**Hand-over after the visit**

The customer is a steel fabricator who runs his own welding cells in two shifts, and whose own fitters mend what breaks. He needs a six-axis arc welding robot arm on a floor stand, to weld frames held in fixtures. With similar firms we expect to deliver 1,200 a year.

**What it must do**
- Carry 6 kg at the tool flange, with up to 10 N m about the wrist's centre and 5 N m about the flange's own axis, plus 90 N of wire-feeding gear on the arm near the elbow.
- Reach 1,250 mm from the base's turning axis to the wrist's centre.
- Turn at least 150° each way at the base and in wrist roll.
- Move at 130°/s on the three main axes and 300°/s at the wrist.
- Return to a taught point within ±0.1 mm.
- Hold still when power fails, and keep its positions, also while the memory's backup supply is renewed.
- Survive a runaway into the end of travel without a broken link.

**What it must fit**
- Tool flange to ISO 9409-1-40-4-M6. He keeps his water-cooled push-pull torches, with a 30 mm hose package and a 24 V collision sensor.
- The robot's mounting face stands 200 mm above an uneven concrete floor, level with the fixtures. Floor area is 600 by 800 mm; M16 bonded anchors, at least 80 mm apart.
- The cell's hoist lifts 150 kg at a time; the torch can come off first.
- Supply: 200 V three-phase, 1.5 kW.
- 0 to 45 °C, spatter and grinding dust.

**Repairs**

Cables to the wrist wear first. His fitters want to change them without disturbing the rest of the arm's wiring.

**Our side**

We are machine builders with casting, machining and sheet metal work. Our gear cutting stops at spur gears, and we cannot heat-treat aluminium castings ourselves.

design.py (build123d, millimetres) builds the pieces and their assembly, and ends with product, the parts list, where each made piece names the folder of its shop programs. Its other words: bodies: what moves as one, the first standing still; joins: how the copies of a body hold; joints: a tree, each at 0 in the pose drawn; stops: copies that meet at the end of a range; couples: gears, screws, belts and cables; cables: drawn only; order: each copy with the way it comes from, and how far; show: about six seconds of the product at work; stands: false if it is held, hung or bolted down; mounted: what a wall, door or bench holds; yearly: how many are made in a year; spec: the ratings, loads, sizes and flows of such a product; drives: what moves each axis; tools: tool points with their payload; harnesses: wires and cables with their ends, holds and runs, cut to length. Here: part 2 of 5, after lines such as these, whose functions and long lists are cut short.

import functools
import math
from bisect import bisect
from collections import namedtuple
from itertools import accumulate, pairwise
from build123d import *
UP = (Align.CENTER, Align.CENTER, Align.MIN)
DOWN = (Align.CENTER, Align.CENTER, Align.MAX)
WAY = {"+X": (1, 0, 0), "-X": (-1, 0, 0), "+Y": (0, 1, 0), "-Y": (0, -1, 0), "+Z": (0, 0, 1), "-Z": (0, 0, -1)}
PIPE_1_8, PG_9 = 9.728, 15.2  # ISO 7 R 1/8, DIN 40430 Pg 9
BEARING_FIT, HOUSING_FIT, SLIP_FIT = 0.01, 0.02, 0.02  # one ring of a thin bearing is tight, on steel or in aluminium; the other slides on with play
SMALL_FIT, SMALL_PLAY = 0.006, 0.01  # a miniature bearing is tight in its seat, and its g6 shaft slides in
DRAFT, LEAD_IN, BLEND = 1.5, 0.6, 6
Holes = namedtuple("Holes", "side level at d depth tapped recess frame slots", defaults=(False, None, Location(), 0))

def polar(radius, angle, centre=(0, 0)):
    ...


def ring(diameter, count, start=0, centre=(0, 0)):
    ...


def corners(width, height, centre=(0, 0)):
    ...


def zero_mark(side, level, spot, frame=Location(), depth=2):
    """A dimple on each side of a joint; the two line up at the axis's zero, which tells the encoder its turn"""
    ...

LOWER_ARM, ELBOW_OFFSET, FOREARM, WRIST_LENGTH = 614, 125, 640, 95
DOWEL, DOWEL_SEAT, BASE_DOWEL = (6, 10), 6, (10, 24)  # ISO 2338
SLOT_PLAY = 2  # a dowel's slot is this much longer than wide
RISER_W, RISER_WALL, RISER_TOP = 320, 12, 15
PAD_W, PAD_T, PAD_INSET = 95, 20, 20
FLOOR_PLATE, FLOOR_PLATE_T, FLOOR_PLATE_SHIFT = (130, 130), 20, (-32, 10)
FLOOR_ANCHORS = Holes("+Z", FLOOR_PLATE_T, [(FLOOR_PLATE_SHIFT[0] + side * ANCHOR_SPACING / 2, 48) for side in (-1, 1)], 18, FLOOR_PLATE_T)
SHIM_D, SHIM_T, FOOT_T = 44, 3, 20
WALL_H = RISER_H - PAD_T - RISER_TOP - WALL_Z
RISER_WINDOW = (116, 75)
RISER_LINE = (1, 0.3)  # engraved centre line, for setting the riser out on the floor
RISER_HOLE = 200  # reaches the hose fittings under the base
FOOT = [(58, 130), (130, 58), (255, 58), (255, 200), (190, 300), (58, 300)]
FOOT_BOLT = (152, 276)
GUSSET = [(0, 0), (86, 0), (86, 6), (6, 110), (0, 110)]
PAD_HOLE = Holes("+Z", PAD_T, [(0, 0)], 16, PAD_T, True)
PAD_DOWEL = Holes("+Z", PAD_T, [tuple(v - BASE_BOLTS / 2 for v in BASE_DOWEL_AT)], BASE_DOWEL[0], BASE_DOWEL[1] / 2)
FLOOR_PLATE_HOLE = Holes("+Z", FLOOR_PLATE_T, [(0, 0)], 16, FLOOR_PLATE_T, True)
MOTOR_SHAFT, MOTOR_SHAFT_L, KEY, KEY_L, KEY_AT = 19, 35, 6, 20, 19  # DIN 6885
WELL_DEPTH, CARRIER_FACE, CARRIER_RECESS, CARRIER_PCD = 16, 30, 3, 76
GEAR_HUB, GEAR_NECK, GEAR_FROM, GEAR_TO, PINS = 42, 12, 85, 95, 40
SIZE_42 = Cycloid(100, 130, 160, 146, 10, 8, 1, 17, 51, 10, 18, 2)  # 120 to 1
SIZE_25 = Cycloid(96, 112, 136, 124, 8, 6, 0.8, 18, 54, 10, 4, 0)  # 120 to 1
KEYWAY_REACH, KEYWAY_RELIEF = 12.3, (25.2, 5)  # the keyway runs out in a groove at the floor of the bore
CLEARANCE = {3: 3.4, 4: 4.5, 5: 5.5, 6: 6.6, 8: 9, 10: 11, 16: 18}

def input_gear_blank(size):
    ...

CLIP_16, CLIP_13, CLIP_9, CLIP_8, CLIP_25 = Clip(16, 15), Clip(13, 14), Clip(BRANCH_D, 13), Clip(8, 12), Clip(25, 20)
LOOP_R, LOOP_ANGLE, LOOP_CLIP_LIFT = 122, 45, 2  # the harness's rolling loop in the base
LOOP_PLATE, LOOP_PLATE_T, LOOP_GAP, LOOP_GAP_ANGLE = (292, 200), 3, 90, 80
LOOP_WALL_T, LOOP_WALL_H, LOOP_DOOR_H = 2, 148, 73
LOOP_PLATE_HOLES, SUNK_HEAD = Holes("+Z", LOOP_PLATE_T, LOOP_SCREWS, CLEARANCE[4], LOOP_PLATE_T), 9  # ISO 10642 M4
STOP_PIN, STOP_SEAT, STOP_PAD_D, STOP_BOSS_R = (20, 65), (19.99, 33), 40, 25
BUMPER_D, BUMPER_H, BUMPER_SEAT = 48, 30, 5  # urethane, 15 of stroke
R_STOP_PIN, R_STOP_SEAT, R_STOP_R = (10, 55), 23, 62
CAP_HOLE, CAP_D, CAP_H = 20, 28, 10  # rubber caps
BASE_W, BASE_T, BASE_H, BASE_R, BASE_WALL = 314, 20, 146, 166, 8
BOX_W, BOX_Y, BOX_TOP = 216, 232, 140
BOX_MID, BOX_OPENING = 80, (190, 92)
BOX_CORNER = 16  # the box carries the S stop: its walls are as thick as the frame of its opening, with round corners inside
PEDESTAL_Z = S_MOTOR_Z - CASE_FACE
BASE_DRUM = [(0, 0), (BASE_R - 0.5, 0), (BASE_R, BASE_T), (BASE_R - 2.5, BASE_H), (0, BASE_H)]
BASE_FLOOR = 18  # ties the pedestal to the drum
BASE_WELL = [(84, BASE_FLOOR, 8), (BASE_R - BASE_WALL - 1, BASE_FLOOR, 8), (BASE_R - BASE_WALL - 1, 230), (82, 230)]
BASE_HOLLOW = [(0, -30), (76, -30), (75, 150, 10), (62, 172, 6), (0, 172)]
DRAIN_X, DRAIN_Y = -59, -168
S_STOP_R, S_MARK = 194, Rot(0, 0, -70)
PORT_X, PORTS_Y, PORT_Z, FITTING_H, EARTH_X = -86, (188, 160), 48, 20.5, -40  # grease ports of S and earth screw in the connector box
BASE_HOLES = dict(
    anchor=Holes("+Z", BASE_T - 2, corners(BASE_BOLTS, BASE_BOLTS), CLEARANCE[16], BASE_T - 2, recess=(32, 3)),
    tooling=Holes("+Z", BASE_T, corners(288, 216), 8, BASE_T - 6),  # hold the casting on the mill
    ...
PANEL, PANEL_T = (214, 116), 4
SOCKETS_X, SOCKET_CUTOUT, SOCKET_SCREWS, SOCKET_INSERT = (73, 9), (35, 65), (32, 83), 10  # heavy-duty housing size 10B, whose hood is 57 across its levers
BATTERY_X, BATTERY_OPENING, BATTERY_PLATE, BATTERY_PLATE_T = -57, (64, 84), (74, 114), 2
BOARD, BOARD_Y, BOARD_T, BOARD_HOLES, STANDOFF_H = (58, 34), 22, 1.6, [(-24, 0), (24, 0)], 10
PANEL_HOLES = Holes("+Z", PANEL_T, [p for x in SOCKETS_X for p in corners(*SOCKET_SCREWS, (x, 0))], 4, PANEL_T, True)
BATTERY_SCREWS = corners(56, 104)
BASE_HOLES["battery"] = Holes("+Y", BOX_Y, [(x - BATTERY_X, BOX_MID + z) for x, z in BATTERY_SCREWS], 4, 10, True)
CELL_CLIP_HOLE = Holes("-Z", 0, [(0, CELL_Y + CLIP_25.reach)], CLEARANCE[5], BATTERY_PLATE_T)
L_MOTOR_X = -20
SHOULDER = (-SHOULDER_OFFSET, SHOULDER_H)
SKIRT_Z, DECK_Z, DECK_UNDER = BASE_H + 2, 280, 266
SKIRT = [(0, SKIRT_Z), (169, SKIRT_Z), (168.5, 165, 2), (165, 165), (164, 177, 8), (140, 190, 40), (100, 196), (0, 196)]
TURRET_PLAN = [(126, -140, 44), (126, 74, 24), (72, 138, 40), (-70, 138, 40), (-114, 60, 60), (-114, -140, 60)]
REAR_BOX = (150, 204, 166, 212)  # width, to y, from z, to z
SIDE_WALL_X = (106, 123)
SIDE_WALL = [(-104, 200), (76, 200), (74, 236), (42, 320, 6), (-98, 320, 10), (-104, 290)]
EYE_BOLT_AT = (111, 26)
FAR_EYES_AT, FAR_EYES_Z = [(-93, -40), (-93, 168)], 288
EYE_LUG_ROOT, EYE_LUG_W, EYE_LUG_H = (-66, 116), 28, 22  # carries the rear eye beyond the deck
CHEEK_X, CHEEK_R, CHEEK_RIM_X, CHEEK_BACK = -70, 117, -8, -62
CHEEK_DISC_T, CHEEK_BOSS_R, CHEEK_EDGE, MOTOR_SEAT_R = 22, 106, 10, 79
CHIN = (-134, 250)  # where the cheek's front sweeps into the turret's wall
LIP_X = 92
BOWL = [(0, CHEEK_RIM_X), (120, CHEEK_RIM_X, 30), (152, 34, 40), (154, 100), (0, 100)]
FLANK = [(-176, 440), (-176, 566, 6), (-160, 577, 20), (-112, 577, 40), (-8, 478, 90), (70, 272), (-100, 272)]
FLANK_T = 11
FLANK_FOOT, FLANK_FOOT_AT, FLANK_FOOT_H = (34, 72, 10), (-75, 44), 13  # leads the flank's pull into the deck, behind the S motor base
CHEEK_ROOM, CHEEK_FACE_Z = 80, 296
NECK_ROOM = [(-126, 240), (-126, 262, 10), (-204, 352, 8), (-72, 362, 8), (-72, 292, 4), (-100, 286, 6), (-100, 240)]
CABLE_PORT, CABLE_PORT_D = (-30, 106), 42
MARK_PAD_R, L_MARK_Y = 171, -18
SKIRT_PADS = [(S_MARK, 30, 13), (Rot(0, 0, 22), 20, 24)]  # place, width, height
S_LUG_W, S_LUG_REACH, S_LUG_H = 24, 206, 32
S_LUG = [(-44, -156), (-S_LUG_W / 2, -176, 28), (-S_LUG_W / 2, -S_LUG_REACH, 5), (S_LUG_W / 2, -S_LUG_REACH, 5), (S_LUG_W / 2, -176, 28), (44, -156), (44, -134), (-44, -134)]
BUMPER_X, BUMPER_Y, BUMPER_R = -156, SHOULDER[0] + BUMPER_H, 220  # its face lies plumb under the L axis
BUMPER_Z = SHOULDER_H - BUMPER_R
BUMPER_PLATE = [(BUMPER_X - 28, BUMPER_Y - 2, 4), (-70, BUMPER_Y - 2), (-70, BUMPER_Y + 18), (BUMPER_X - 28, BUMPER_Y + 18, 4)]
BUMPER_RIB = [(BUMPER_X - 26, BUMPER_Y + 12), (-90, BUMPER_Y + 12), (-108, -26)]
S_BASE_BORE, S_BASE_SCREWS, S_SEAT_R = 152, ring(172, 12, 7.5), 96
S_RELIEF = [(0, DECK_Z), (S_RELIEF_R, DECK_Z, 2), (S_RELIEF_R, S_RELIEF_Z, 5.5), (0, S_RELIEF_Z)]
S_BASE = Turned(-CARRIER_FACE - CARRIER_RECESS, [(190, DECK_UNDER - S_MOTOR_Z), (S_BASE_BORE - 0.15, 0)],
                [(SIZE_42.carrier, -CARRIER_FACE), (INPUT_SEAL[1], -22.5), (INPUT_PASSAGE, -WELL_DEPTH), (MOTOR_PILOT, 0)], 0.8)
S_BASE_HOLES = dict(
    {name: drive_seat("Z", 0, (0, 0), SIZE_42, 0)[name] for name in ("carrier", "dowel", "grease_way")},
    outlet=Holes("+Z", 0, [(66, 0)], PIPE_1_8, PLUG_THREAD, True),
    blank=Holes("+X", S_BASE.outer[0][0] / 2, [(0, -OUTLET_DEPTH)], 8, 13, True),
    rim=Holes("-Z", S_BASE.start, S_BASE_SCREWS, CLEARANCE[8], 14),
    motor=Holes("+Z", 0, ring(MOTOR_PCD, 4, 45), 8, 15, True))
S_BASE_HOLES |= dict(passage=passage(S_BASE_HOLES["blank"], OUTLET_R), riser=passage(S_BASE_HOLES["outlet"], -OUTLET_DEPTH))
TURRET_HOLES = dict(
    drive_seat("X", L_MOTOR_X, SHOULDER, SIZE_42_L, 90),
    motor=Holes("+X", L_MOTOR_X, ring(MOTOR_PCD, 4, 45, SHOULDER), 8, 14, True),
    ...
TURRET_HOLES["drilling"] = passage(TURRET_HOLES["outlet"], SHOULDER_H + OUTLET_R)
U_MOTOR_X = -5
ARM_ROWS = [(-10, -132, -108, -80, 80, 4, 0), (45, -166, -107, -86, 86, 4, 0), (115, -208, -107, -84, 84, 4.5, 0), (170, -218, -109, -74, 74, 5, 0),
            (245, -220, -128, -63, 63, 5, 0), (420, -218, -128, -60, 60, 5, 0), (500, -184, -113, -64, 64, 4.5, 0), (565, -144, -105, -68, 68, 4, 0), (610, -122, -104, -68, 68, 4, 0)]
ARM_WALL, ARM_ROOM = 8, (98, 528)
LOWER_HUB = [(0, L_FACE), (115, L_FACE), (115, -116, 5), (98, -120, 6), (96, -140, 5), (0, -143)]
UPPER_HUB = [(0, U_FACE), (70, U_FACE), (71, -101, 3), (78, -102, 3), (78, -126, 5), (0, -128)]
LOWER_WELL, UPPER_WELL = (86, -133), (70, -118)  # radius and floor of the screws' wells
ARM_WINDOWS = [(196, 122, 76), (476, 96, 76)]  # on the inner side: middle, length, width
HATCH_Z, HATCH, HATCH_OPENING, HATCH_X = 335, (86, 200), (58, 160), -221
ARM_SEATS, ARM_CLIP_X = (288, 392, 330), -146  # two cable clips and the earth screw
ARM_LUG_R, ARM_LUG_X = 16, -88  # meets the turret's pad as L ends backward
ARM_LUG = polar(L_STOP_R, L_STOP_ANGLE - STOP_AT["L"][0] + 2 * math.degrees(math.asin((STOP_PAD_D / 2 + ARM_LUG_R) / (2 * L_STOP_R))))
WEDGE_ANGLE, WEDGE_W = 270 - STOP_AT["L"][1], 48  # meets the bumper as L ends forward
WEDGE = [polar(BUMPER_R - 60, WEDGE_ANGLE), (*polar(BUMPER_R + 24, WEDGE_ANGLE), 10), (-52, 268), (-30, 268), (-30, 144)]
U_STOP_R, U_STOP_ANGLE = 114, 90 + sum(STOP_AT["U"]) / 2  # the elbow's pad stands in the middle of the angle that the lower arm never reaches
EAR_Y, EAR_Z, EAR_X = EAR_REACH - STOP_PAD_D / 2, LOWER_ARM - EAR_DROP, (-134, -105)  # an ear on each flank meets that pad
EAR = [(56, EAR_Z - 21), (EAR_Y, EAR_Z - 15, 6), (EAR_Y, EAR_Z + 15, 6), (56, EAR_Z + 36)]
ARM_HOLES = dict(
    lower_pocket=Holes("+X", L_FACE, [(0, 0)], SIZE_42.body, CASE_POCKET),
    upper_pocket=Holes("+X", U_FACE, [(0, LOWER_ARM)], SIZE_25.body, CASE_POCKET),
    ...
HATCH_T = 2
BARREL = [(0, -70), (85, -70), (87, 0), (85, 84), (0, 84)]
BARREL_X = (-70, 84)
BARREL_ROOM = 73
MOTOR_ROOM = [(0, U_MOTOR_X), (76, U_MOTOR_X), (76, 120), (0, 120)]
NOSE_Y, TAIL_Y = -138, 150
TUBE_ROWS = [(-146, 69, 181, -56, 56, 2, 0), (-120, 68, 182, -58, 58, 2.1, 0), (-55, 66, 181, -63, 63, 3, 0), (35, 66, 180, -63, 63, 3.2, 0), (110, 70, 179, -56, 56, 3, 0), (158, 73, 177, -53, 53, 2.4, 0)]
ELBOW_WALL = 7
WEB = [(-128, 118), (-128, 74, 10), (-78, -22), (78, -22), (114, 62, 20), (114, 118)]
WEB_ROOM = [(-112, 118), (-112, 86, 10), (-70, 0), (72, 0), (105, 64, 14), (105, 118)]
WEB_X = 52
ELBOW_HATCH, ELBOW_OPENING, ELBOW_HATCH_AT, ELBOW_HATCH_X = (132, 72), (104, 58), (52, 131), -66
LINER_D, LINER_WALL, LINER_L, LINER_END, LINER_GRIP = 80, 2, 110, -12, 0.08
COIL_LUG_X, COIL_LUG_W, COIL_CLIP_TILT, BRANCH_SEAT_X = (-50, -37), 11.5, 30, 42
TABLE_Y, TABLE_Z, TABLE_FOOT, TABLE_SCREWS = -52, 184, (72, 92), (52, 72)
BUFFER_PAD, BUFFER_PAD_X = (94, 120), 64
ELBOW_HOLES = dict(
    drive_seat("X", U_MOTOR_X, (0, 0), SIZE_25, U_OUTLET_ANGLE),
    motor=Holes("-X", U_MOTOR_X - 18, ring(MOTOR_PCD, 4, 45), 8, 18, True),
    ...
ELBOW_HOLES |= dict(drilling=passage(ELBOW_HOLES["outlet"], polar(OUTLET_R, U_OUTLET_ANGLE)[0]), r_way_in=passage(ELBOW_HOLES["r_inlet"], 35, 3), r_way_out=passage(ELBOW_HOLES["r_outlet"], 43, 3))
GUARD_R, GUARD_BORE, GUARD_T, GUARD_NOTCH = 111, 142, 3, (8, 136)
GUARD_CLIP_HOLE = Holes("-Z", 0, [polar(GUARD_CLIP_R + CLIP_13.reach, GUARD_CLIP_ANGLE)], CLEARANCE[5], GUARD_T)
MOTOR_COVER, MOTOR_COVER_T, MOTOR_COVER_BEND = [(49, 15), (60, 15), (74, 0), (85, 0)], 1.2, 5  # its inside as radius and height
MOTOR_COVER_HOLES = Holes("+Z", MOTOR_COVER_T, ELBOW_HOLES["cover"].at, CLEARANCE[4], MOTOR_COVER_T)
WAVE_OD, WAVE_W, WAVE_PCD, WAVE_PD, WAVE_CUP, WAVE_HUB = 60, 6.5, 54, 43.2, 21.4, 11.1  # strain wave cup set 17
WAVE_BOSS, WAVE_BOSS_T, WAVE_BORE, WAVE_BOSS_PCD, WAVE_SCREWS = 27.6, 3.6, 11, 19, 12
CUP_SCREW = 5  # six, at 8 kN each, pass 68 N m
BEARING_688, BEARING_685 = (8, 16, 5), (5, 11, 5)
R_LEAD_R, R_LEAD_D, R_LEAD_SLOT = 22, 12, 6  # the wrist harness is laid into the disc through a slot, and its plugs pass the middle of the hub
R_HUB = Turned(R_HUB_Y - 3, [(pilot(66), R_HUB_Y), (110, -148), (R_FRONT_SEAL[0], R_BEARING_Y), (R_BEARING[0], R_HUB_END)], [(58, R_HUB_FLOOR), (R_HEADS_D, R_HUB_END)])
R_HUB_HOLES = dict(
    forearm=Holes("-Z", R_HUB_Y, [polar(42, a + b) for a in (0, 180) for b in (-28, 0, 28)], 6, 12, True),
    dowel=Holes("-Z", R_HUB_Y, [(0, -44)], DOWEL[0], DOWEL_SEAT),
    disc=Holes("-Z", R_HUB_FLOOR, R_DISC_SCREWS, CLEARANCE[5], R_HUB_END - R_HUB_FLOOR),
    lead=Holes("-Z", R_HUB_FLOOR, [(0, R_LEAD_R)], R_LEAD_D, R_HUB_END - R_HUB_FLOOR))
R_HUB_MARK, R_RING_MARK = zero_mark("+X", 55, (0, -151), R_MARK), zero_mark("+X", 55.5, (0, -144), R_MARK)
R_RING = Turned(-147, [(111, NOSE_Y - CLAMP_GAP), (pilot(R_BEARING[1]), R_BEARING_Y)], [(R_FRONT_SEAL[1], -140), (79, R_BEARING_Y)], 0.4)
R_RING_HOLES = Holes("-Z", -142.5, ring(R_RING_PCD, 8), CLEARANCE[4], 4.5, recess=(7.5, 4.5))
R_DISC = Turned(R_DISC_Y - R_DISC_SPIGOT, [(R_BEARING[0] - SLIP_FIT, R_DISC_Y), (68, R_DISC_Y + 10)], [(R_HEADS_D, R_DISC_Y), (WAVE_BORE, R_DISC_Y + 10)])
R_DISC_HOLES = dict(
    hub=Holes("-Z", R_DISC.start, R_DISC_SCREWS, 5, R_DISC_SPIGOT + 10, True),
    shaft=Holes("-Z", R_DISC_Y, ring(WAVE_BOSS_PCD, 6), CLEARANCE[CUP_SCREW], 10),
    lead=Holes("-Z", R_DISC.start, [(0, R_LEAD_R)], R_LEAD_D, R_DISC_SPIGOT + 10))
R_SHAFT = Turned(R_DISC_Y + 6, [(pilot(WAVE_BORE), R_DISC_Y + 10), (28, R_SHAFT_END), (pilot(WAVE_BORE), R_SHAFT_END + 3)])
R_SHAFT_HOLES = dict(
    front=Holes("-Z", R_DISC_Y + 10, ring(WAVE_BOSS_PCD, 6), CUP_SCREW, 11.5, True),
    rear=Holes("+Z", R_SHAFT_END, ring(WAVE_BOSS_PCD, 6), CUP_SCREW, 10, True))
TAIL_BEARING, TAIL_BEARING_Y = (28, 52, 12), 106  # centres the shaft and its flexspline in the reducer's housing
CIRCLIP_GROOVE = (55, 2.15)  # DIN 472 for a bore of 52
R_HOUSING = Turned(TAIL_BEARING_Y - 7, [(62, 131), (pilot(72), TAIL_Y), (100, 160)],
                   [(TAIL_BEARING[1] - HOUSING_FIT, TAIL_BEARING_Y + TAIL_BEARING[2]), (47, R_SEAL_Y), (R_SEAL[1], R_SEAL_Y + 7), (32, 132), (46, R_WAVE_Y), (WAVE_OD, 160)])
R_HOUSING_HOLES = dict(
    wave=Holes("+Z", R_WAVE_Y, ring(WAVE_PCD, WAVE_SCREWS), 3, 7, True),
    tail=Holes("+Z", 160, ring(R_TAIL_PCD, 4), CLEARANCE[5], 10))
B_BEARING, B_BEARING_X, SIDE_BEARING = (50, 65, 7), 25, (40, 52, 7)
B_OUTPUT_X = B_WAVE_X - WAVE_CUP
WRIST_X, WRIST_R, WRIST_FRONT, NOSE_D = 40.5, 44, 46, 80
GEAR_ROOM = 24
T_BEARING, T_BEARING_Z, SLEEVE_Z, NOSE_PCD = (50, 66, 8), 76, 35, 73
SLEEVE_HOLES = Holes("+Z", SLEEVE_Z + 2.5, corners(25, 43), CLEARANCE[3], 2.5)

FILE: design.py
WRIST_HOLES = dict(
    bearing=Holes("+X", WRIST_X, [(0, 0)], B_BEARING[1] - HOUSING_FIT, WRIST_X - B_BEARING_X),
    cup=Holes("+X", B_BEARING_X, [(0, 0)], 60, B_BEARING_X - B_OUTPUT_X),
    pilot=Holes("+X", B_OUTPUT_X, [(0, 0)], BEARING_685[1] - SMALL_FIT, 3),
    relief=Holes("+X", B_OUTPUT_X, [(0, 0)], 9, 4),
    wave=Holes("+X", B_OUTPUT_X, ring(WAVE_BOSS_PCD, 6), CUP_SCREW, 11.2, True),
    pinion=Holes("-X", -WRIST_X, [(0, 0)], GEAR_ROOM, WRIST_X - 3),
    trunnion=Holes("-X", -WRIST_X, ring(32, 4, 45), 3, 7.5, True),
    recess=Holes("-Y", -WRIST_FRONT, [(0, 0)], WAVE_OD, WRIST_FRONT - SLEEVE_Z),
    gear=Holes("-Y", -SLEEVE_Z, [(0, 0)], GEAR_ROOM, SLEEVE_Z - 3),
    sleeve=Holes("-Y", -SLEEVE_Z, SLEEVE_HOLES.at, 3, 7, True),
    mark=zero_mark("-Z", -WRIST_R, (WRIST_X - 4, 0)),
    nose=Holes("-Y", -WRIST_FRONT, ring(NOSE_PCD, 6, 30), 3, 9.5, True))


def grease_ports(axis, radius, spot, wall):
    """An inlet and an outlet opposite each other: the plug's thread and the passage behind it"""
    return [Holes(side + axis, level, [spot], *size) for side, level in (("+", radius), ("-", -radius)) for size in ((4, 10, True), (3, wall))]


WAVE_PORTS = {"R": grease_ports("X", 50, (13, 165), 25), "B": grease_ports("Z", WRIST_R, (22.8, 0), 15), "T": grease_ports("X", NOSE_D / 2, (0, 65), 18),
              "gear": grease_ports("Z", 41, (0, -18), 30)}

# ---------------------------------------------------------------- welding gear
SENSOR_D, SENSOR_H, SENSOR_PCD = 68, 24, 50
HOLDER_END, HOLDER_CORNER = -34, 16
HOLDER_T, HOLDER_W, HOLDER_FOOT = 12, 64, (54, 66, -28)  # foot: from y, to y, down to z
TORCH_Y, TORCH_TAIL, TORCH_END, TORCH_MOTOR_Z, TORCH_MOTOR_L = 163, -70, 122, -2, 78
# Sensor and torch drive each carry two pressed dowels; the holder takes one in a reamed hole and the other in a slot
HOLDER_HOLES = dict(
    sensor=Holes("+Z", SENSOR_H + HOLDER_T, ring(SENSOR_PCD, 4), CLEARANCE[5], HOLDER_T),
    sensor_dowels=Holes("+Z", SENSOR_H + HOLDER_T, ring(52, 2, 67.5), DOWEL[0] + SLIP_FIT, HOLDER_T, slots=1),
    torch_dowels=Holes("+Y", HOLDER_FOOT[1], [(0, TORCH_MOTOR_Z + z) for z in (18, -18)], DOWEL[0] + SLIP_FIT, DOWEL_SEAT, slots=1),
    clip=Holes("-X", -HOLDER_W / 2, [(sum(HOLDER_FOOT[:2]) / 2, 14)], 5, 10, True),
    torch=Holes("+Y", HOLDER_FOOT[1], corners(36, 20, (0, TORCH_MOTOR_Z - 4)), CLEARANCE[5], HOLDER_FOOT[1] - HOLDER_FOOT[0]))
SENSOR_HOLES = Holes("+Z", SENSOR_H, HOLDER_HOLES["sensor"].at, 5, 10, True)
TORCH_HOLES = Holes("-Y", HOLDER_FOOT[1], HOLDER_HOLES["torch"].at, 5, 13, True)
SENSOR_DOWELS = Holes("+Z", SENSOR_H, HOLDER_HOLES["sensor_dowels"].at, DOWEL[0], DOWEL_SEAT)
TORCH_DOWELS = Holes("-Y", HOLDER_FOOT[1], HOLDER_HOLES["torch_dowels"].at, DOWEL[0], DOWEL_SEAT)
NECK_FROM, NECK_BEND_Z, NECK_ANGLE, NECK_L, NOZZLE_L = 190, 220, 36, 98, 72
TORCH_THREAD, TORCH_STUD = (16, 18), (16, 16)  # joins coupling, neck and nozzle
WATER_PORTS, NIPPLE_H, NIPPLE_STUD = Holes("-Z", TORCH_TAIL, [(12, 146), (12, 108)], 6, 8, True), 14, (6, 6)  # on the torch's tail
# The white cord ends in a moulded angle plug on the sensor's M12 connector; a clip on the holder takes its pull
SENSOR_CONNECTOR, CONNECTOR_THREAD = Plane((-SENSOR_D / 2 - 1, 0, 7), x_dir=WAY["+Z"], z_dir=WAY["-X"]).location, (12, 7)
PLUG_D, PLUG_H, PLUG_TAIL = 14.5, 24, 28
PLUG_NUT = Holes("-Z", 0, [(0, 0)], CONNECTOR_THREAD[0], CONNECTOR_THREAD[1] + 1, True)
POST, POST_WALL, POST_H, TABLE_T = 50, 3, 70, 5
TABLE_TOP, TABLE_TOP_Y = (90, 210), -22
TABLE_SLOTS = corners(50, 160)  # for a wire feeder
BUFFER_X, BUFFER_T, BUFFER_GRIP = 112, 36, 29
BUFFER = [(-66, 224), (-66, 266), (112, 260, 70), (172, 196, 80), (172, 4), (118, 4), (118, 120, 120), (76, 190, 70), (0, 224, 60)]
BUFFER_IN, BUFFER_OUT = (145, -8), (-112, 244)
BUFFER_NOSE, BUFFER_STRAP = (14, 17), (37, 7.6, 1.8)  # radii at tip and root; the strap that shuts the nose: from the tip, width, thickness
BUFFER_STEP = [(126, 24), (126, 124, 120), (92, 186, 6), (108, 204, 6), (146, 140, 120), (146, 24)]  # the sunk panel on its face
BRACKET_T, BRACKET_W, BRACKET_Y = 6, 64, (82, 112, 158)  # start, web, end
BRACKET_HOLES = Holes("+X", BUFFER_PAD_X + BRACKET_T, ELBOW_HOLES["bracket"].at, CLEARANCE[6], BRACKET_T)
BUFFER_SCREWS = Holes("+X", BUFFER_X, [(144, BUFFER_PAD[1] + z) for z in (-10, 10)], 6, BRACKET_T, True)
SENSOR_SOCKET, SENSOR_SOCKET_L = Holes("-Y", BRACKET_Y[1], [(88, BUFFER_PAD[1])], PG_9, BRACKET_T, True), (8, 13)  # behind and before the web


# ================================================================ features
def places(holes, lift=0):
    """The mouth of each hole, lifted off its face, with z pointing out."""
    out, k = Vector(WAY[holes.side]), "XYZ".index(holes.side[1])
    return [holes.frame * Plane(Vector(*p[:k], holes.level, *p[k:]) + out * lift, z_dir=out).location for p in holes.at]


def dowel_slots(pair):
    mouths = [place.position for place in places(pair)]
    with BuildSketch(mode=Mode.PRIVATE) as slot:
        SlotCenterToCenter(SLOT_PLAY, pair.d)
    for mouth in mouths[:pair.slots]:
        extrude(Plane(mouth, x_dir=mouths[1] - mouths[0], z_dir=WAY[pair.side]) * slot.sketch, -pair.depth, mode=Mode.SUBTRACT)


def drill(*sets):
    for pair in (holes for holes in sets if holes.slots):
        dowel_slots(pair)
    for holes in (holes for holes in sets if holes.at[holes.slots:]):
        with Locations(*places(holes)[holes.slots:]):
            if holes.recess:
                Cylinder(holes.recess[0] / 2, holes.recess[1], align=UP, mode=Mode.SUBTRACT)
            Cylinder(holes.d / 2, holes.depth, align=DOWN, mode=Mode.SUBTRACT)


def drill_tip(holes):
    with Locations(*places(holes, -holes.depth)):
        Cone(0, holes.d / 2, 0.3 * holes.d, align=DOWN, mode=Mode.SUBTRACT)


def lead_in(*bores):
    for bore in bores:
        with Locations(*places(bore)):
            Cone(bore.d / 2 - LEAD_IN, bore.d / 2 + LEAD_IN, 2 * LEAD_IN, align=DOWN, mode=Mode.SUBTRACT)


def outline(points, plane=Plane.XY):
    """A closed sketch through points; a third number rounds that corner."""
    with BuildSketch(mode=Mode.PRIVATE) as sketch:
        with BuildLine():
            Polyline(*[p[:2] for p in points], close=True)
        make_face()
        for x, y, radius in (p for p in points if len(p) > 2):
            fillet(sketch.vertices().sort_by_distance((x, y, 0))[0], radius)
    face = sketch.sketch.face()
    return plane * (face if face.normal_at().Z > 0 else -face)


def about_x(y, z):
    """The plane of a (radius, x) profile, and the axis that it is revolved about."""
    return Plane((0, y, z), x_dir=(0, 0, -1), z_dir=(0, -1, 0)), Axis((0, y, z), (1, 0, 0))


def spin(points, centre=None, mode=Mode.ADD):
    plane, axis = about_x(*centre) if centre else (Plane.XZ, Axis.Z)
    return revolve(outline(points, plane), axis, mode=mode)


def half_section(piece):
    """The (radius, z) outline of a turned piece, with a chamfer on each outside corner."""
    def stairs(steps):
        return [(d / 2, z) for (d, end), begin in zip(steps, [piece.start, *(s[1] for s in steps)]) for z in (begin, end)]
    loop = stairs(piece.outer) + stairs(piece.inner or [(0, piece.outer[-1][1])])[::-1]
    points = []
    for before, here, after in zip(loop[-1:] + loop, loop, loop[1:] + loop[:1]):
        come, go = Vector(here) - Vector(before), Vector(after) - Vector(here)
        if here[0] and come.cross(go).Z > 0:
            points += [tuple(Vector(here) - come.normalized() * piece.edge)[:2], tuple(Vector(here) + go.normalized() * piece.edge)[:2]]
        else:
            points.append(here)
    return points


def cut_circles(points, diameter):
    with Locations(*points):
        Circle(diameter / 2, mode=Mode.SUBTRACT)


def involute(module, teeth, radius):
    """Half the angle that a 20 degree tooth spans at this radius, with backlash."""
    base, pressure = module * teeth / 2 * math.cos(math.radians(20)), math.radians(20)
    roll = math.acos(min(base / radius, 1))
    return math.degrees((math.pi / 2 - 0.05) / teeth + math.tan(pressure) - pressure - math.tan(roll) + roll)


def gear_outline(module, teeth):
    root, tip = module * (teeth / 2 - 1.25), module * (teeth / 2 + 1)
    radii = [root + (tip - root) * k / 5 for k in range(6)]
    with BuildSketch(mode=Mode.PRIVATE) as gear:
        with BuildLine():
            for k in range(teeth):
                rise, fall = [[polar(r, 360 * k / teeth + way * involute(module, teeth, r)) for r in radii] for way in (-1, 1)]
                Spline(*rise)
                Line(rise[-1], fall[-1])
                Spline(*fall[::-1])
                Line(fall[0], polar(root, 360 * (k + 1) / teeth - involute(module, teeth, root)))
        make_face()
    return gear.sketch


def section(x, y0, y1, z0, z1, n, mid, slope, side):
    """The outline across X at x: y0 to y1 wide at height mid, z0 to z1 high. n: 2 an ellipse, 3 full, 6 nearly square; (above, below) if they differ. Both halves lean in from mid by slope, the draft."""
    y, half, edges = (y0 + y1) / 2, (y1 - y0) / 2, []
    for high, power in zip((z1 - mid, z0 - mid), n if isinstance(n, tuple) else (n, n)):
        if abs(high) < 1e-6:
            edges.append(Edge.make_line((x, y1, mid), (x, y0, mid)))
            continue
        lean = min(slope * abs(high), 0.6 * half)
        turns = [k * math.pi / 400 for k in range(401)]
        rise = [abs(math.sin(t)) ** (2 / power) if 0 < k < 400 else 0 for k, t in enumerate(turns)]
        fine = [Vector(x, y + (half - lean * r) * math.copysign(abs(math.cos(t)) ** (2 / power), math.cos(t)), mid + high * r) for t, r in zip(turns, rise)]
        run = [0, *accumulate((b - a).length for a, b in zip(fine, fine[1:]))]
        spots = [(bisect(run, s := run[-1] * k / 12) - 1, s) for k in range(1, 12)]
        points = [fine[0], *(fine[i] + (fine[i + 1] - fine[i]) * ((s - run[i]) / (run[i + 1] - run[i])) for i, s in spots), fine[-1]]
        ways = [Vector(0, -lean, way * high).normalized() * (run[-1] / 12) for way in (1, -1)]
        edges.append(Edge.make_spline(points, ways, parameters=list(range(13)), scale=False))
    return Wire([edges[side < 0], Edge.make_line((x, y0, mid), (x, y1, mid))] if side else edges)


def rounded(s, depth, how):
    """Rows that close the end s over depth: a "dome", a barrel about "y" or "z" (which narrows at its tip, for draft), or "flat" with an edge of that radius."""
    x, y0, y1, z0, z1, n, mid = s
    y, out = (y0 + y1) / 2, []
    for f in (0.12, 0.2, 0.3, 0.4, 0.5, 0.6, 0.7, 0.8, 0.87, 0.93, 0.97, 0.99, 1):
        fy, fz = {"dome": (f, f), "y": (1, f), "z": (f, 1 - (1 - f) ** 4 * 1.3), "flat": (1, 1)}[how]
        edge = abs(depth) * (1 - f) * (how == "flat")
        out.append((x + depth * (1 - math.sqrt(1 - f * f)), y + (y0 - y) * fy + edge, y + (y1 - y) * fy - edge, mid + (z0 - mid) * fz + edge, mid + (z1 - mid) * fz - edge, n, mid))
    return out


def even(rows):
    """Rows at even steps, on curves that pass through the given ones and never overshoot them: a loft through uneven sections bulges."""
    flat = [(*r[:5], *(r[5] if isinstance(r[5], tuple) else (r[5], r[5])), r[6]) for r in rows]
    steps = [math.hypot(b[0] - a[0], max(abs(v - u) for u, v in zip(a[1:5], b[1:5]))) for a, b in zip(flat, flat[1:])]
    rates = [[(v - u) / h for u, v in zip(a, b)] for a, b, h in zip(flat, flat[1:], steps)]
    slopes = [rates[0], *([2 * p * q / (p + q) if p * q > 0 else 0 for p, q in zip(a, b)] for a, b in zip(rates, rates[1:])), rates[-1]]
    out, count = [], min(max(round(sum(steps) / 15), 20), 40)
    for i in range(count):
        s, k = i * sum(steps) / (count - 1), 0
        while k < len(steps) - 1 and s > steps[k]:
            s, k = s - steps[k], k + 1
        t, h = s / steps[k], steps[k]
        r = [(1 + 2 * t) * (1 - t) ** 2 * a + t * (1 - t) ** 2 * h * p + t * t * (3 - 2 * t) * b + t * t * (t - 1) * h * q for a, b, p, q in zip(flat[k], flat[k + 1], slopes[k], slopes[k + 1])]
        out.append((*r[:5], (r[5], r[6]), r[7]))
    return out


def laid(rows, wall, start, end, past):
    rows = [(*r[:5], r[5] if len(r) > 5 else 2.5, r[6] if len(r) > 6 else (r[3] + r[4]) / 2) for r in rows]
    if wall:
        slope = lambda k, i: (rows[min(k + 1, len(rows) - 1)][i] - rows[max(k - 1, 0)][i]) / (rows[min(k + 1, len(rows) - 1)][0] - rows[max(k - 1, 0)][0])
        rows = [(r[0], *(r[i] + wall * math.hypot(1, slope(k, i)) * (1 if i % 2 else -1) for i in range(1, 5)), *r[5:]) for k, r in enumerate(rows)]
    for way, how in ((1, start), (-1, end)):
        first, rest = (rows[0], rows[1:]) if way > 0 else (rows[-1], rows[-2::-1])
        first = (first[0] + way * (wall if how else -past * bool(wall)), *first[1:])
        rows = ((rounded(first, way * max(how[0] - wall, 1), how[1]) if how else [first]) + rest)[::way]
    return even(rows)


def body(rows, wall=0.0, start=None, end=None, side=0, past=1.0, draft=1.5, at=Plane.XY):
    """A smooth solid along X through rows (x, y0, y1, z0, z1, n, mid); n and mid may be left off; mid = z0 (a flat bottom) is for solid bodies with square or dome ends only.
    start, end: (depth, "dome", "y", "z" or "flat") closes that end inside the first or last x, round or with an edge radius, and the next row lies further in than depth; None cuts it square and leaves it open.
    With wall: the room inside, which runs past an open end. side: 1 or -1 gives only what lies above or below mid; a room then reaches 1 past it, so that a half shell is the one less the other. at: where X, Y and Z lie."""
    rows = [(*r[:6], r[6] - side * bool(wall)) for r in laid(rows, wall, start, end, past)]
    near = [(rows[max(k - 1, 0)], rows[min(k + 1, len(rows) - 1)]) for k in range(len(rows))]
    steep = [min(math.hypot(1, max(abs(b[1] - a[1]), abs(b[2] - a[2])) / (b[0] - a[0])), 4) for a, b in near]
    return Solid.make_loft([at * section(*r, math.tan(math.radians(draft)) * s, side) for r, s in zip(rows, steep)])


ALONG_Z = Plane((0, 0, 0), x_dir=(0, 0, 1), z_dir=(0, 1, 0))  # rows run along z and part on y = 0
ALONG_Y = Plane.YZ  # rows run along y and part on x = 0


# ================================================================ riser
def make_floor_plate():
    with BuildPart() as plate:
        with BuildSketch():
            with Locations(FLOOR_PLATE_SHIFT):
                RectangleRounded(*FLOOR_PLATE, 3)
        extrude(amount=FLOOR_PLATE_T)
        drill(FLOOR_PLATE_HOLE, FLOOR_ANCHORS)
    return plate.part


def flat_ring(outer, inner, thickness, holes=(), hole=0):
    with BuildPart() as disc:
        with BuildSketch():
            Circle(outer / 2)
            Circle(inner / 2, mode=Mode.SUBTRACT)
            if holes:
                cut_circles(holes, hole)
        extrude(amount=thickness)
    return disc.part


def make_levelling_shim():
    return flat_ring(SHIM_D, CLEARANCE[16], SHIM_T)


def make_riser_foot():
    with BuildPart() as foot:
        extrude(outline([(*p, 4) for p in FOOT]), FOOT_T)
        with Locations(FOOT_BOLT):
            Hole(10)
    return foot.part


def riser_wall(width):
    half, window, high = width / 2, RISER_WINDOW[0] / 2, RISER_WINDOW[1]
    with BuildPart() as wall:
        extrude(outline([(-half, 0), (-window, 0), (-window, high, 6), (window, high, 6), (window, 0), (half, 0), (half, WALL_H), (-half, WALL_H)]), RISER_WALL)
    return wall.part


def make_riser_front():
    with BuildPart() as front:
        add(riser_wall(RISER_W))
        with Locations((0, 0, RISER_WALL)):
            Box(RISER_LINE[0], WALL_H, RISER_LINE[1], align=(Align.CENTER, Align.MIN, Align.MAX), mode=Mode.SUBTRACT)
    return front.part


def make_riser_side():
    return riser_wall(RISER_W - 2 * RISER_WALL)


def make_riser_gusset():
    with BuildPart() as gusset:
        extrude(outline(GUSSET), RISER_WALL)
    return gusset.part


def make_riser_top():
    with BuildPart() as top:
        Box(RISER_W, RISER_W, RISER_TOP, align=UP)
        Hole(RISER_HOLE / 2)
    return top.part


def make_riser_pad():
    with BuildPart() as pad:
        with BuildSketch():
            with Locations((PAD_INSET - PAD_W / 2, PAD_INSET - PAD_W / 2)):
                RectangleRounded(PAD_W, PAD_W, 2)
        extrude(amount=PAD_T)
        drill(PAD_HOLE, PAD_DOWEL)
    return pad.part


# ================================================================ base
def base_outside():
    with BuildPart() as casting:
        spin(BASE_DRUM)
        with BuildSketch(Plane.XY.offset(BASE_T)):
            RectangleRounded(BASE_W, BASE_W, 12)
        extrude(amount=-BASE_T, taper=DRAFT)
        with BuildPart() as connector_box:
            with BuildSketch(Plane.XZ.offset(-100)):
                with Locations((0, BASE_T)):
                    Trapezoid(BOX_W + 2, BOX_TOP - BASE_T, 89, align=(Align.CENTER, Align.MIN))
            extrude(amount=100 - BOX_Y)
            fillet(connector_box.edges().filter_by(Axis.Y).group_by(Axis.Z)[-1], 8)
        fillet(casting.edges(Select.NEW), BLEND)
        with Locations(Plane((DRAIN_X, -135, BASE_T), z_dir=WAY["-Y"])):
            Cone(19, 18, -135 - DRAIN_Y, align=UP)
        Cylinder(84, PEDESTAL_Z, align=UP)  # pedestal of the S reducer
        with Locations(*BASE_HOLES["tooling"].at):
            Cone(8, 7, BASE_T - BASE_HOLES["tooling"].depth, align=UP, mode=Mode.SUBTRACT)
    return casting.part


def base_room():
    """The cable well and the connector box"""
    with BuildPart() as room:
        spin(BASE_WELL)
        with BuildSketch(Plane.XZ.offset(-110)):
            with Locations((0, BOX_MID)):
                RectangleRounded(*BOX_OPENING, BOX_CORNER)
        extrude(amount=110 - BOX_Y + 16)
        with BuildSketch(Plane.XZ.offset(-200)):
            with Locations((0, BOX_MID)):
                RectangleRounded(*BOX_OPENING, 6)
        extrude(amount=-60)
        with BuildSketch(Plane.XY.offset(BOX_TOP)):  # boss of the stop pin
            with Locations((0, S_STOP_R - 1)):
                SlotOverall(2 * STOP_BOSS_R + 6, 2 * STOP_BOSS_R - 6)
        extrude(amount=-STOP_SEAT[1] - 16, mode=Mode.SUBTRACT)
        with Locations((0, S_STOP_R, BOX_TOP)):
            Cylinder(STOP_BOSS_R + 1, 15, align=DOWN, mode=Mode.SUBTRACT)
        with Locations((PORT_X - 10, sum(PORTS_Y) / 2, BASE_T)):  # boss of the grease ports
            Box(20, 56, PORT_Z + 14 - BASE_T, align=UP, mode=Mode.SUBTRACT)
        with Locations(Rot(0, 0, LOOP_ANGLE) * Pos(LOOP_R + 8, 0)):  # seat of the loop's clip
            Box(28, 16, BASE_FLOOR + LOOP_CLIP_LIFT, align=UP, mode=Mode.SUBTRACT)
        with Locations((EARTH_X, BOX_Y - 25, BASE_T)):  # boss of the earth screw
            Box(16, 18, PORT_Z + 8 - BASE_T, align=UP, mode=Mode.SUBTRACT)
    return room.part


def make_base():
    with BuildPart() as base:
        add(base_outside())
        add(base_room(), mode=Mode.SUBTRACT)
        spin(BASE_HOLLOW, mode=Mode.SUBTRACT)
        drill(*BASE_HOLES.values())
        lead_in(BASE_HOLES["pocket"])
    return base.part


def loop_gap(height):
    """The sector that stays open toward the connector box and the cable port"""
    extrude(outline([(0, 0), *(polar(LOOP_PLATE[0], LOOP_GAP_ANGLE + side * LOOP_GAP / 2) for side in (-1, 1))]), height, mode=Mode.SUBTRACT)


def make_loop_plate():
    with BuildPart() as plate:
        add(flat_ring(*LOOP_PLATE, LOOP_PLATE_T))
        loop_gap(LOOP_PLATE_T)
        with Locations(*places(LOOP_PLATE_HOLES)):
            CounterSinkHole(LOOP_PLATE_HOLES.d / 2, SUNK_HEAD / 2, counter_sink_angle=90)
    return plate.part


def loop_wall(inside):
    with BuildPart() as wall:
        add(flat_ring(inside + 2 * LOOP_WALL_T, inside, LOOP_WALL_H))
        loop_gap(LOOP_DOOR_H)
    return wall.part


def make_loop_outer_wall():
    return loop_wall(LOOP_PLATE[0])


def make_loop_inner_wall():
    return loop_wall(LOOP_PLATE[1] - 2 * LOOP_WALL_T)


def make_connector_plate():
    with BuildPart() as plate:
        with BuildSketch():
            RectangleRounded(*PANEL, 6)
            with Locations(*[(x, 0) for x in SOCKETS_X]):
                RectangleRounded(*SOCKET_CUTOUT, 2, mode=Mode.SUBTRACT)
            with Locations((BATTERY_X, 0)):
                RectangleRounded(*BATTERY_OPENING, 3, mode=Mode.SUBTRACT)
            cut_circles([(x, z - BOX_MID) for x, z in BASE_HOLES["plate"].at], CLEARANCE[5])
            cut_circles([(x + BATTERY_X, y) for x, y in BATTERY_SCREWS], CLEARANCE[4])
        extrude(amount=PANEL_T)
        drill(PANEL_HOLES)
    return plate.part


def make_battery_plate():
    with BuildPart() as plate:
        with BuildSketch():
            RectangleRounded(*BATTERY_PLATE, 4)
            cut_circles(BATTERY_SCREWS, CLEARANCE[4])
            cut_circles([(x, y + BOARD_Y) for x, y in BOARD_HOLES], CLEARANCE[3])
        extrude(amount=BATTERY_PLATE_T)
        drill(CELL_CLIP_HOLE)
    return plate.part


def make_battery_board():
    with BuildPart() as board:
        with BuildSketch():
            Rectangle(*BOARD)
            cut_circles(BOARD_HOLES, 3.2)
        extrude(amount=BOARD_T)
    return board.part


# ================================================================ turret
def cheek_side(radius):
    """A round of this radius that runs into the straight chin."""
    tangent = 360 + math.degrees(math.atan2(CHIN[1] - SHOULDER[1], CHIN[0] - SHOULDER[0]) - math.acos(CHEEK_R / math.dist(CHIN, SHOULDER)))
    centre = polar(CHEEK_R - radius, tangent, SHOULDER)
    back = math.degrees(math.acos((CHEEK_BACK - centre[0]) / radius))
    with BuildSketch(Plane.YZ.offset(CHEEK_X), mode=Mode.PRIVATE) as side:
        with BuildLine():
            CenterArc(centre, radius, back, tangent - back)
            Polyline(polar(radius, tangent, centre), CHIN, (CHEEK_BACK, CHIN[1]), polar(radius, back, centre))
        make_face()
        fillet(side.vertices().sort_by(Axis.Y)[-1], 50)
    return side.sketch


def turret_cheek(stock):
    """The shoulder's boss, which sweeps back and down round the L motor into the turret's front wall."""
    with BuildPart() as cheek:
        extrude(cheek_side(CHEEK_BOSS_R), LIP_X - CHEEK_X)
        flanks = cheek.faces().filter_by(Plane.YZ, reverse=True)
        spin(BOWL, SHOULDER, Mode.SUBTRACT)
        fillet([e for e in cheek.edges(Select.LAST) if e.geom_type != GeomType.LINE and any(f.distance_to(e @ 0.5) < 0.01 for f in flanks)], CHEEK_EDGE)
        spin([(0, L_MOTOR_X + stock), (MOTOR_SEAT_R, L_MOTOR_X + stock), (MOTOR_SEAT_R, L_MOTOR_X + 3), (MOTOR_SEAT_R + 6, 0), (0, 0)], SHOULDER, Mode.SUBTRACT)
        with Locations((CHEEK_RIM_X + 100, CHEEK_BACK, DECK_Z - 4)):  # the tray of the S motor
            Box(196, 76, 130, align=UP, mode=Mode.SUBTRACT)
        with BuildPart() as disc:
            extrude(cheek_side(CHEEK_R), CHEEK_DISC_T)
            fillet(disc.edges().group_by(Axis.X)[-1], 5)
    return cheek.part


def turret_outside(stock=0):
    width, reach, low, high = REAR_BOX
    with BuildPart() as casting:
        spin(SKIRT)
        with BuildPart() as tower:
            extrude(outline(TURRET_PLAN, Plane.XY.offset(low)), DECK_Z - low, taper=1)
            fillet(tower.edges().group_by(Axis.Z)[-1], 7)
            Cone(167, 161, DECK_Z + 10, align=UP, mode=Mode.INTERSECT)
        fillet(casting.edges(Select.NEW), 10)
        with BuildPart() as cable_box:
            with Locations((0, reach - 60, low)):
                Box(width, 120, high - low, align=UP)
            fillet(cable_box.edges(), 6)
        with BuildPart() as side_wall:
            extrude(outline(SIDE_WALL, Plane.YZ.offset(SIDE_WALL_X[0])), SIDE_WALL_X[1] - SIDE_WALL_X[0])
            fillet(side_wall.edges().filter_by(Axis.X, reverse=True), 4)
        with Locations((*EYE_BOLT_AT, DECK_Z - 8)):
            Cylinder(13, TURRET_HOLES["eye"].level + stock - DECK_Z + 8, align=UP)
        with BuildSketch(Plane.XY.offset(DECK_Z)):
            SlotCenterPoint((Vector(EYE_LUG_ROOT) + Vector(FAR_EYES_AT[1])) / 2, FAR_EYES_AT[1], EYE_LUG_W)
        extrude(amount=-EYE_LUG_H)
        with Locations(*places(TURRET_HOLES["far_eyes"], 2)):
            Cone(13.5, 13, FAR_EYES_Z - DECK_Z + 10, align=DOWN)
        extrude(outline(BUMPER_PLATE, Plane.XY.offset(BUMPER_Z)), BUMPER_D / 2 + 3, both=True)
        extrude(outline(BUMPER_RIB, Plane.XY.offset(BUMPER_Z)), 8, both=True)
        add(turret_cheek(stock))
        extrude(outline(FLANK, Plane.YZ.offset(CHEEK_X)), FLANK_T)
        with BuildSketch(Plane.XY.offset(DECK_Z)):
            with Locations(FLANK_FOOT_AT):
                RectangleRounded(*FLANK_FOOT)
        extrude(amount=FLANK_FOOT_H, taper=DRAFT)
        with Locations((CHEEK_X + 12, SHOULDER[0] + L_MARK_Y, SHOULDER[1] + CHEEK_R - 10)):  # pads for the zero marks
            Box(18, 26, 16, align=UP)
        for turn, wide, tall in SKIRT_PADS:
            with BuildSketch(Plane.XY.offset(SKIRT_Z)):
                with Locations(turn * Pos(MARK_PAD_R - 6, 0)):
                    RectangleRounded(12, wide, 3)
            extrude(amount=tall, taper=DRAFT)
        extrude(outline(S_LUG, Plane.XY.offset(SKIRT_Z)), S_LUG_H)
    return casting.part

def turret_room(stock=0):
    """The bell over the S reducer, the neck and the cable box"""
    width, reach, low, high = REAR_BOX
    with BuildPart() as room:
        with BuildPart() as bell:
            with BuildSketch(Plane.XY.offset(low)):
                add(outline(TURRET_PLAN))
                offset(amount=-9)
            extrude(amount=DECK_Z - 9 - low)
            fillet(bell.edges().group_by(Axis.Z)[-1], 4)
            Cylinder(154, DECK_Z, align=UP, mode=Mode.INTERSECT)
        spin([(0, SKIRT_Z - 30), (157, SKIRT_Z - 30), (157, 171, 6), (136, 183, 30), (100, 187), (0, 187)])
        with BuildSketch(Plane.XZ.offset(-100)):
            with Locations((0, (low + high) / 2)):
                RectangleRounded(width - 14, high - low - 14, 4)
        extrude(amount=107 - reach)
        with BuildSketch(Plane.XY.offset(low)):
            Circle(157)
            Rectangle(width - 14, 200, align=(Align.CENTER, Align.MIN), mode=Mode.INTERSECT)
        extrude(amount=24)
        extrude(outline(NECK_ROOM, Plane.YZ.offset(CHEEK_X + 10)), 42)
        with Locations((0, 0, DECK_UNDER - stock)):  # seat of the S motor base
            Cylinder(S_SEAT_R, 16, align=UP, mode=Mode.SUBTRACT)
        for x, y, z in (place.position for name in ("loop", "loop_plate") for place in places(TURRET_HOLES[name])):  # bosses of the loop's clip and plate
            with Locations((x, y, z)):
                Box(22, 16, 22, rotation=(0, 0, math.degrees(math.atan2(y, x))), align=UP, mode=Mode.SUBTRACT)
        with Locations(*places(TURRET_HOLES["pad"])):  # boss of the stop pin, from wall to wall
            Cylinder(STOP_BOSS_R, 56, align=DOWN, mode=Mode.SUBTRACT)
        with Locations((*CABLE_PORT, 240)):
            Cylinder(CABLE_PORT_D / 2 - 3, 48, align=UP)
        with Locations((0, 0, 240)):
            Cylinder(72, 44, align=UP)
        spin(S_RELIEF)
    return room.part


def reducer_room(face, rim, radius, stock=0):
    """The cored room round a main reducer as radius and x, with the boss that takes its carrier"""
    boss = face - CARRIER_FACE - CARRIER_RECESS - stock
    return [(0, rim - 30), (radius, rim - 30), (radius, face - 18, 3), (57, face - 18, 3), (56, boss), (16, boss), (16, face - 13), (44, face - 13), (44, face + 5), (0, face + 5)]


def outlet_rib(drilling):
    """Carries the grease outlet across the room round a reducer"""
    middle = places(drilling, -drilling.depth / 2)[0].position
    return Pos(middle) * Box(*(drilling.depth - 10 if axis == drilling.side[1] else 15 for axis in "XYZ"), mode=Mode.PRIVATE).moved(Pos(Vector(WAY[drilling.side]) * 8))


def make_turret():
    with BuildPart() as turret:
        add(turret_outside())
        add(turret_room(), mode=Mode.SUBTRACT)
        spin(reducer_room(L_MOTOR_X, CHEEK_X, CHEEK_ROOM), SHOULDER, Mode.SUBTRACT)
        add(outlet_rib(TURRET_HOLES["drilling"]))
        with Locations((CHEEK_X + 1, 0, CHEEK_FACE_Z)):  # the cheek's machined face
            Box(10, 600, 400, align=(Align.MAX, Align.CENTER, Align.MIN), mode=Mode.SUBTRACT)
        drill(*TURRET_HOLES.values())
        drill_tip(TURRET_HOLES["drilling"])
        lead_in(*(TURRET_HOLES[name] for name in ("well", "recess", "seal")))
    return turret.part


def turned(piece, *holes):
    with BuildPart() as part:
        spin(half_section(piece))
        drill(*holes)
    return part.part


def make_s_motor_base():
    with BuildPart() as base:
        add(turned(S_BASE, *S_BASE_HOLES.values()))
        drill_tip(S_BASE_HOLES["passage"])
    return base.part


def input_gear(size):
    with BuildPart() as gear:
        spin(half_section(input_gear_blank(size)))
        spin([(GEAR_NECK / 2, -GEAR_FROM), (12, -GEAR_FROM), (12, -GEAR_HUB), (GEAR_NECK / 2, -GEAR_HUB)], mode=Mode.SUBTRACT)
        Hole(CLEARANCE[5] / 2)
        with BuildSketch(Plane.XY.offset(-GEAR_TO)):
            Circle(15)
            add(gear_outline(size.module, size.pinion), mode=Mode.SUBTRACT)
        extrude(amount=GEAR_TO - GEAR_FROM + 1, mode=Mode.SUBTRACT)
        with Locations((0, 0, -MOTOR_SHAFT_L)):
            Cylinder(KEYWAY_RELIEF[0] / 2, KEYWAY_RELIEF[1], align=UP, mode=Mode.SUBTRACT)
        Box(KEYWAY_REACH, KEY, MOTOR_SHAFT_L, align=(Align.MIN, Align.CENTER, Align.MAX), mode=Mode.SUBTRACT)
    return gear.part


def make_input_gear():
    return input_gear(SIZE_42)


def make_u_input_gear():
    return input_gear(SIZE_25)


# ================================================================ lower arm
def arm_outside():
    with BuildPart() as casting:
        add(body(ARM_ROWS, at=ALONG_Z))
        spin(LOWER_HUB, (0, 0))
        spin(UPPER_HUB, (0, LOWER_ARM))
        fillet(casting.edges(Select.NEW), 4)
        with BuildSketch(Plane.YZ.offset(HATCH_X)):  # frame of the hatch
            with Locations((0, HATCH_Z)):
                RectangleRounded(*HATCH, 12)
        extrude(amount=12, taper=-15)
        with BuildSketch(Plane.YZ.offset(-132)):  # stop lug
            SlotCenterPoint(Vector(ARM_LUG) * 0.85, ARM_LUG, 2 * ARM_LUG_R + 10)
        extrude(amount=27)
        with Locations(Plane((-110, *ARM_LUG), z_dir=WAY["+X"])):
            Cylinder(ARM_LUG_R, ARM_LUG_X + 110, align=UP)
        with BuildPart() as wedge:
            extrude(outline(WEDGE, Plane.YZ.offset(BUMPER_X)), WEDGE_W / 2, both=True)
            draft(wedge.faces().filter_by(Plane.YZ), Plane.XZ.offset(52), 2)
            fillet([e for e in wedge.edges().filter_by(Axis.X, reverse=True) if (e @ 0.5).Y < -62], 4)
        extrude(outline(EAR + [(-y, *rest) for y, *rest in EAR[::-1]], Plane.YZ.offset(EAR_X[0])), EAR_X[1] - EAR_X[0])
    return casting.part


def arm_room(stock=0):
    with BuildPart() as room:
        add(body(ARM_ROWS[1:-1], ARM_WALL, at=ALONG_Z))
        with Locations((0, 0, ARM_ROOM[0])):
            Box(600, 300, ARM_ROOM[1] - ARM_ROOM[0], align=UP, mode=Mode.INTERSECT)
        with Locations((HATCH_X, 0, HATCH_Z)):  # metal for the hatch's screws
            Box(32, HATCH[0], HATCH[1], mode=Mode.SUBTRACT)
        with Locations(*[(ARM_CLIP_X - stock, 6, z) for z in ARM_SEATS]):  # seats of the cable clips and the earth screw
            Box(20, 34, 20, align=(Align.MIN, Align.CENTER, Align.CENTER), mode=Mode.SUBTRACT)
        with BuildSketch(Plane.YZ.offset(-145)):
            for middle, length, width in ARM_WINDOWS:
                with Locations((0, middle)):
                    RectangleRounded(width, length, 26)
        extrude(amount=60)
        with BuildSketch(Plane.YZ.offset(-200)):
            with Locations((0, HATCH_Z)):
                RectangleRounded(*HATCH_OPENING, 12)
        extrude(amount=-40)
    return room.part


def screw_well(radius, floor):
    return [(0, floor), (radius, floor, 2), (radius + 3, floor - 110), (0, floor - 110)]


def make_lower_arm():
    with BuildPart() as arm:
        add(arm_outside())
        add(arm_room(), mode=Mode.SUBTRACT)
        spin(screw_well(*LOWER_WELL), (0, 0), Mode.SUBTRACT)
        spin(screw_well(*UPPER_WELL), (0, LOWER_ARM), Mode.SUBTRACT)
        drill(*ARM_HOLES.values())
        lead_in(ARM_HOLES["lower_pocket"], ARM_HOLES["upper_pocket"])
    return arm.part


def make_arm_cover():
    with BuildPart() as cover:
        with BuildSketch():
            RectangleRounded(*HATCH, 12)
            cut_circles([(y, z - HATCH_Z) for y, z in ARM_HOLES["hatch"].at], CLEARANCE[4])
        extrude(amount=HATCH_T)
    return cover.part


# ================================================================ elbow
def elbow_outside(stock=0):
    with BuildPart() as casting:
        add(body(TUBE_ROWS, at=ALONG_Y))
        with Locations((0, (NOSE_Y + TAIL_Y) / 2, 0)):
            Box(300, TAIL_Y - NOSE_Y + 2 * stock, 500, mode=Mode.INTERSECT)
        with BuildPart() as web:
            extrude(outline(WEB, Plane.YZ), WEB_X, taper=DRAFT)
            fillet(web.edges().group_by(Axis.X)[-1], 8)
            mirror(about=Plane.YZ)
        fillet(casting.edges(Select.NEW), BLEND)
        spin([(r, x + math.copysign(stock, x)) if x else (r, x, 100) for r, x in BARREL], (0, 0))
        fillet(casting.edges(Select.NEW), BLEND)
        with BuildSketch(Plane.XY.offset(TABLE_Z + stock)):
            with Locations((0, TABLE_Y)):
                RectangleRounded(*TABLE_FOOT, 8)
        extrude(amount=-16 - stock)
        with Locations(Plane((45, *BUFFER_PAD), z_dir=WAY["+X"])):
            Cone(22, 20, BUFFER_PAD_X + stock - 45, align=UP)
        with BuildSketch(Plane.YZ.offset(ELBOW_HATCH_X)) as hatch:  # frame of the hatch
            with Locations(ELBOW_HATCH_AT):
                RectangleRounded(*ELBOW_HATCH, 12)
        extrude(amount=28, taper=-2 * DRAFT)
        if stock:
            extrude(hatch.sketch, -stock, taper=2 * DRAFT)
        with Locations(*places(ELBOW_HOLES["cap"], 2)):
            Cylinder(CAP_D / 2 + 1, 30, align=DOWN)
        with Locations(*places(ELBOW_HOLES["pad"], 2)):  # post of the stop pin
            Cone(STOP_BOSS_R + 2, STOP_BOSS_R - 0.5, 76, align=DOWN)
        with Locations(Plane((BARREL_X[0] + 2, *polar(BARREL[1][0] + 4, U_STOP_ANGLE)), z_dir=WAY["-X"])):  # ties the post to the barrel
            Cone(21, 20, 30, align=DOWN)
        with Locations(Plane((0, NOSE_Y - stock, ELBOW_OFFSET + R_STOP_R), z_dir=WAY["+Y"])):  # boss of the R stop pin
            Cone(13, 12, 30 + stock, align=UP)
    return casting.part


def elbow_room():
    """The room round the R shaft and inside the web"""
    with BuildPart() as room:
        add(body(TUBE_ROWS, ELBOW_WALL, at=ALONG_Y))
        with Locations((0, (NOSE_Y + TAIL_Y + 4) / 2, 0)):
            Box(300, TAIL_Y - NOSE_Y - 38, 500, mode=Mode.INTERSECT)
        extrude(outline(WEB_ROOM, Plane.YZ), WEB_X - ELBOW_WALL - 2, both=True)
        Cylinder(85, 200, rotation=(0, 90, 0), mode=Mode.SUBTRACT)
        with Locations((0, TABLE_Y, TABLE_Z - 17)):  # metal for the table's screws
            Box(*TABLE_FOOT, 20, align=UP, mode=Mode.SUBTRACT)
        with Locations(*places(ELBOW_HOLES["cap"])):  # metal round the grease outlet
            Cylinder(CAP_D / 2 + 1, 40, align=DOWN, mode=Mode.SUBTRACT)
        with Locations(Plane((0, 0, ELBOW_OFFSET), z_dir=WAY["+Y"])):
            Cylinder(33, TAIL_Y + 20, align=UP)
            Cylinder(37, 20 - NOSE_Y, align=DOWN)
            Cylinder(LINER_D / 2 + 1.5, LINER_L, align=DOWN)
        with BuildSketch(Plane.YZ.offset(COIL_LUG_X[1])):
            with Locations(ELBOW_HATCH_AT):
                RectangleRounded(*ELBOW_OPENING, 12)
        extrude(amount=-40)
        (seat, inner), edge, (screw, z) = COIL_LUG_X, ELBOW_HATCH_AT[0] - ELBOW_OPENING[0] / 2, ELBOW_HOLES["coil_clip"].at[0]
        with BuildSketch(Plane.YZ.offset(inner)):  # a lug takes the loop's clip and stops the liner
            SlotCenterPoint((edge + screw / 2, z), (screw, z), COIL_LUG_W)
        extrude(amount=seat - inner, mode=Mode.SUBTRACT)
        with Locations((inner, LINER_END, z)):
            Box(inner - ELBOW_HATCH_X, edge - LINER_END, 16, align=(Align.MAX, Align.MIN, Align.CENTER), mode=Mode.SUBTRACT)
        with Locations(*places(ELBOW_HOLES["branch_clip"])):
            Cylinder(CLIP_9.reach + 2, 20, align=DOWN, mode=Mode.SUBTRACT)
    return room.part


def make_elbow_housing():
    with BuildPart() as housing:
        add(elbow_outside())
        add(elbow_room(), mode=Mode.SUBTRACT)
        spin(MOTOR_ROOM, (0, 0), Mode.SUBTRACT)
        spin(reducer_room(U_MOTOR_X, BARREL_X[0], BARREL_ROOM), (0, 0), Mode.SUBTRACT)
        add(outlet_rib(ELBOW_HOLES["drilling"]))
        drill(*ELBOW_HOLES.values())
        drill_tip(ELBOW_HOLES["drilling"])
        lead_in(*(ELBOW_HOLES[name] for name in ("well", "recess", "seal", "bearing", "tail_bore")))
    return housing.part


def make_elbow_cover():
    with BuildPart() as cover:
        with BuildSketch():
            with Locations(ELBOW_HATCH_AT):
                RectangleRounded(*ELBOW_HATCH, 12)
            cut_circles(ELBOW_HOLES["hatch"].at, CLEARANCE[4])
        extrude(amount=HATCH_T)
    return cover.part


def make_coil_liner():
    return flat_ring(LINER_D, LINER_D - 2 * LINER_WALL, LINER_L)


def make_cable_guard():
    first, last = GUARD_NOTCH
    with BuildPart() as guard:
        with BuildSketch() as disc:
            with BuildLine():
                CenterArc((0, 0), GUARD_R, last + 10, 340 + first - last)
                Line(polar(GUARD_R, first - 10), polar(85, first))
                CenterArc((0, 0), 85, first, last - first)
                Line(polar(85, last), polar(GUARD_R, last + 10))
            make_face()
            fillet(disc.vertices(), 8)
            Circle(GUARD_BORE / 2, mode=Mode.SUBTRACT)
            cut_circles(ELBOW_HOLES["guard"].at, CLEARANCE[4])
        extrude(amount=GUARD_T)
        drill(GUARD_CLIP_HOLE)
    return guard.part


def motor_cover_inside():
    with BuildLine(mode=Mode.PRIVATE) as inside:
        FilletPolyline(*MOTOR_COVER, radius=MOTOR_COVER_BEND)
    return inside.wire()


def make_u_motor_cover():
    with BuildPart() as cover:
        with BuildSketch(Plane.XZ):
            add(Face(motor_cover_inside().offset_2d(MOTOR_COVER_T, side=Side.LEFT)))
        revolve(axis=Axis.Z)
        drill(MOTOR_COVER_HOLES)
    return cover.part


def lead_slot(hole, start):
    with Locations((0, start, hole.level)):
        Box(R_LEAD_SLOT, R_LEAD_R, hole.depth, align=(Align.CENTER, Align.MIN, Align.MIN), mode=Mode.SUBTRACT)


def make_r_hub():
    with BuildPart() as hub:
        add(turned(R_HUB, *R_HUB_HOLES.values(), R_HUB_MARK))
        lead_slot(R_HUB_HOLES["lead"], 0)
    return hub.part


def make_r_bearing_ring():
    return turned(R_RING, R_RING_HOLES, R_RING_MARK)


def make_r_disc():
    with BuildPart() as disc:
        add(turned(R_DISC, *R_DISC_HOLES.values()))
        lead_slot(R_DISC_HOLES["lead"], R_LEAD_R)
    return disc.part


def make_r_shaft():
    return turned(R_SHAFT, *R_SHAFT_HOLES.values())


def make_r_reducer_housing():
    with BuildPart() as housing:
        add(turned(R_HOUSING, *R_HOUSING_HOLES.values()))
        with Locations((0, 0, TAIL_BEARING_Y)):
            Cylinder(CIRCLIP_GROOVE[0] / 2, CIRCLIP_GROOVE[1], align=DOWN, mode=Mode.SUBTRACT)
    return housing.part
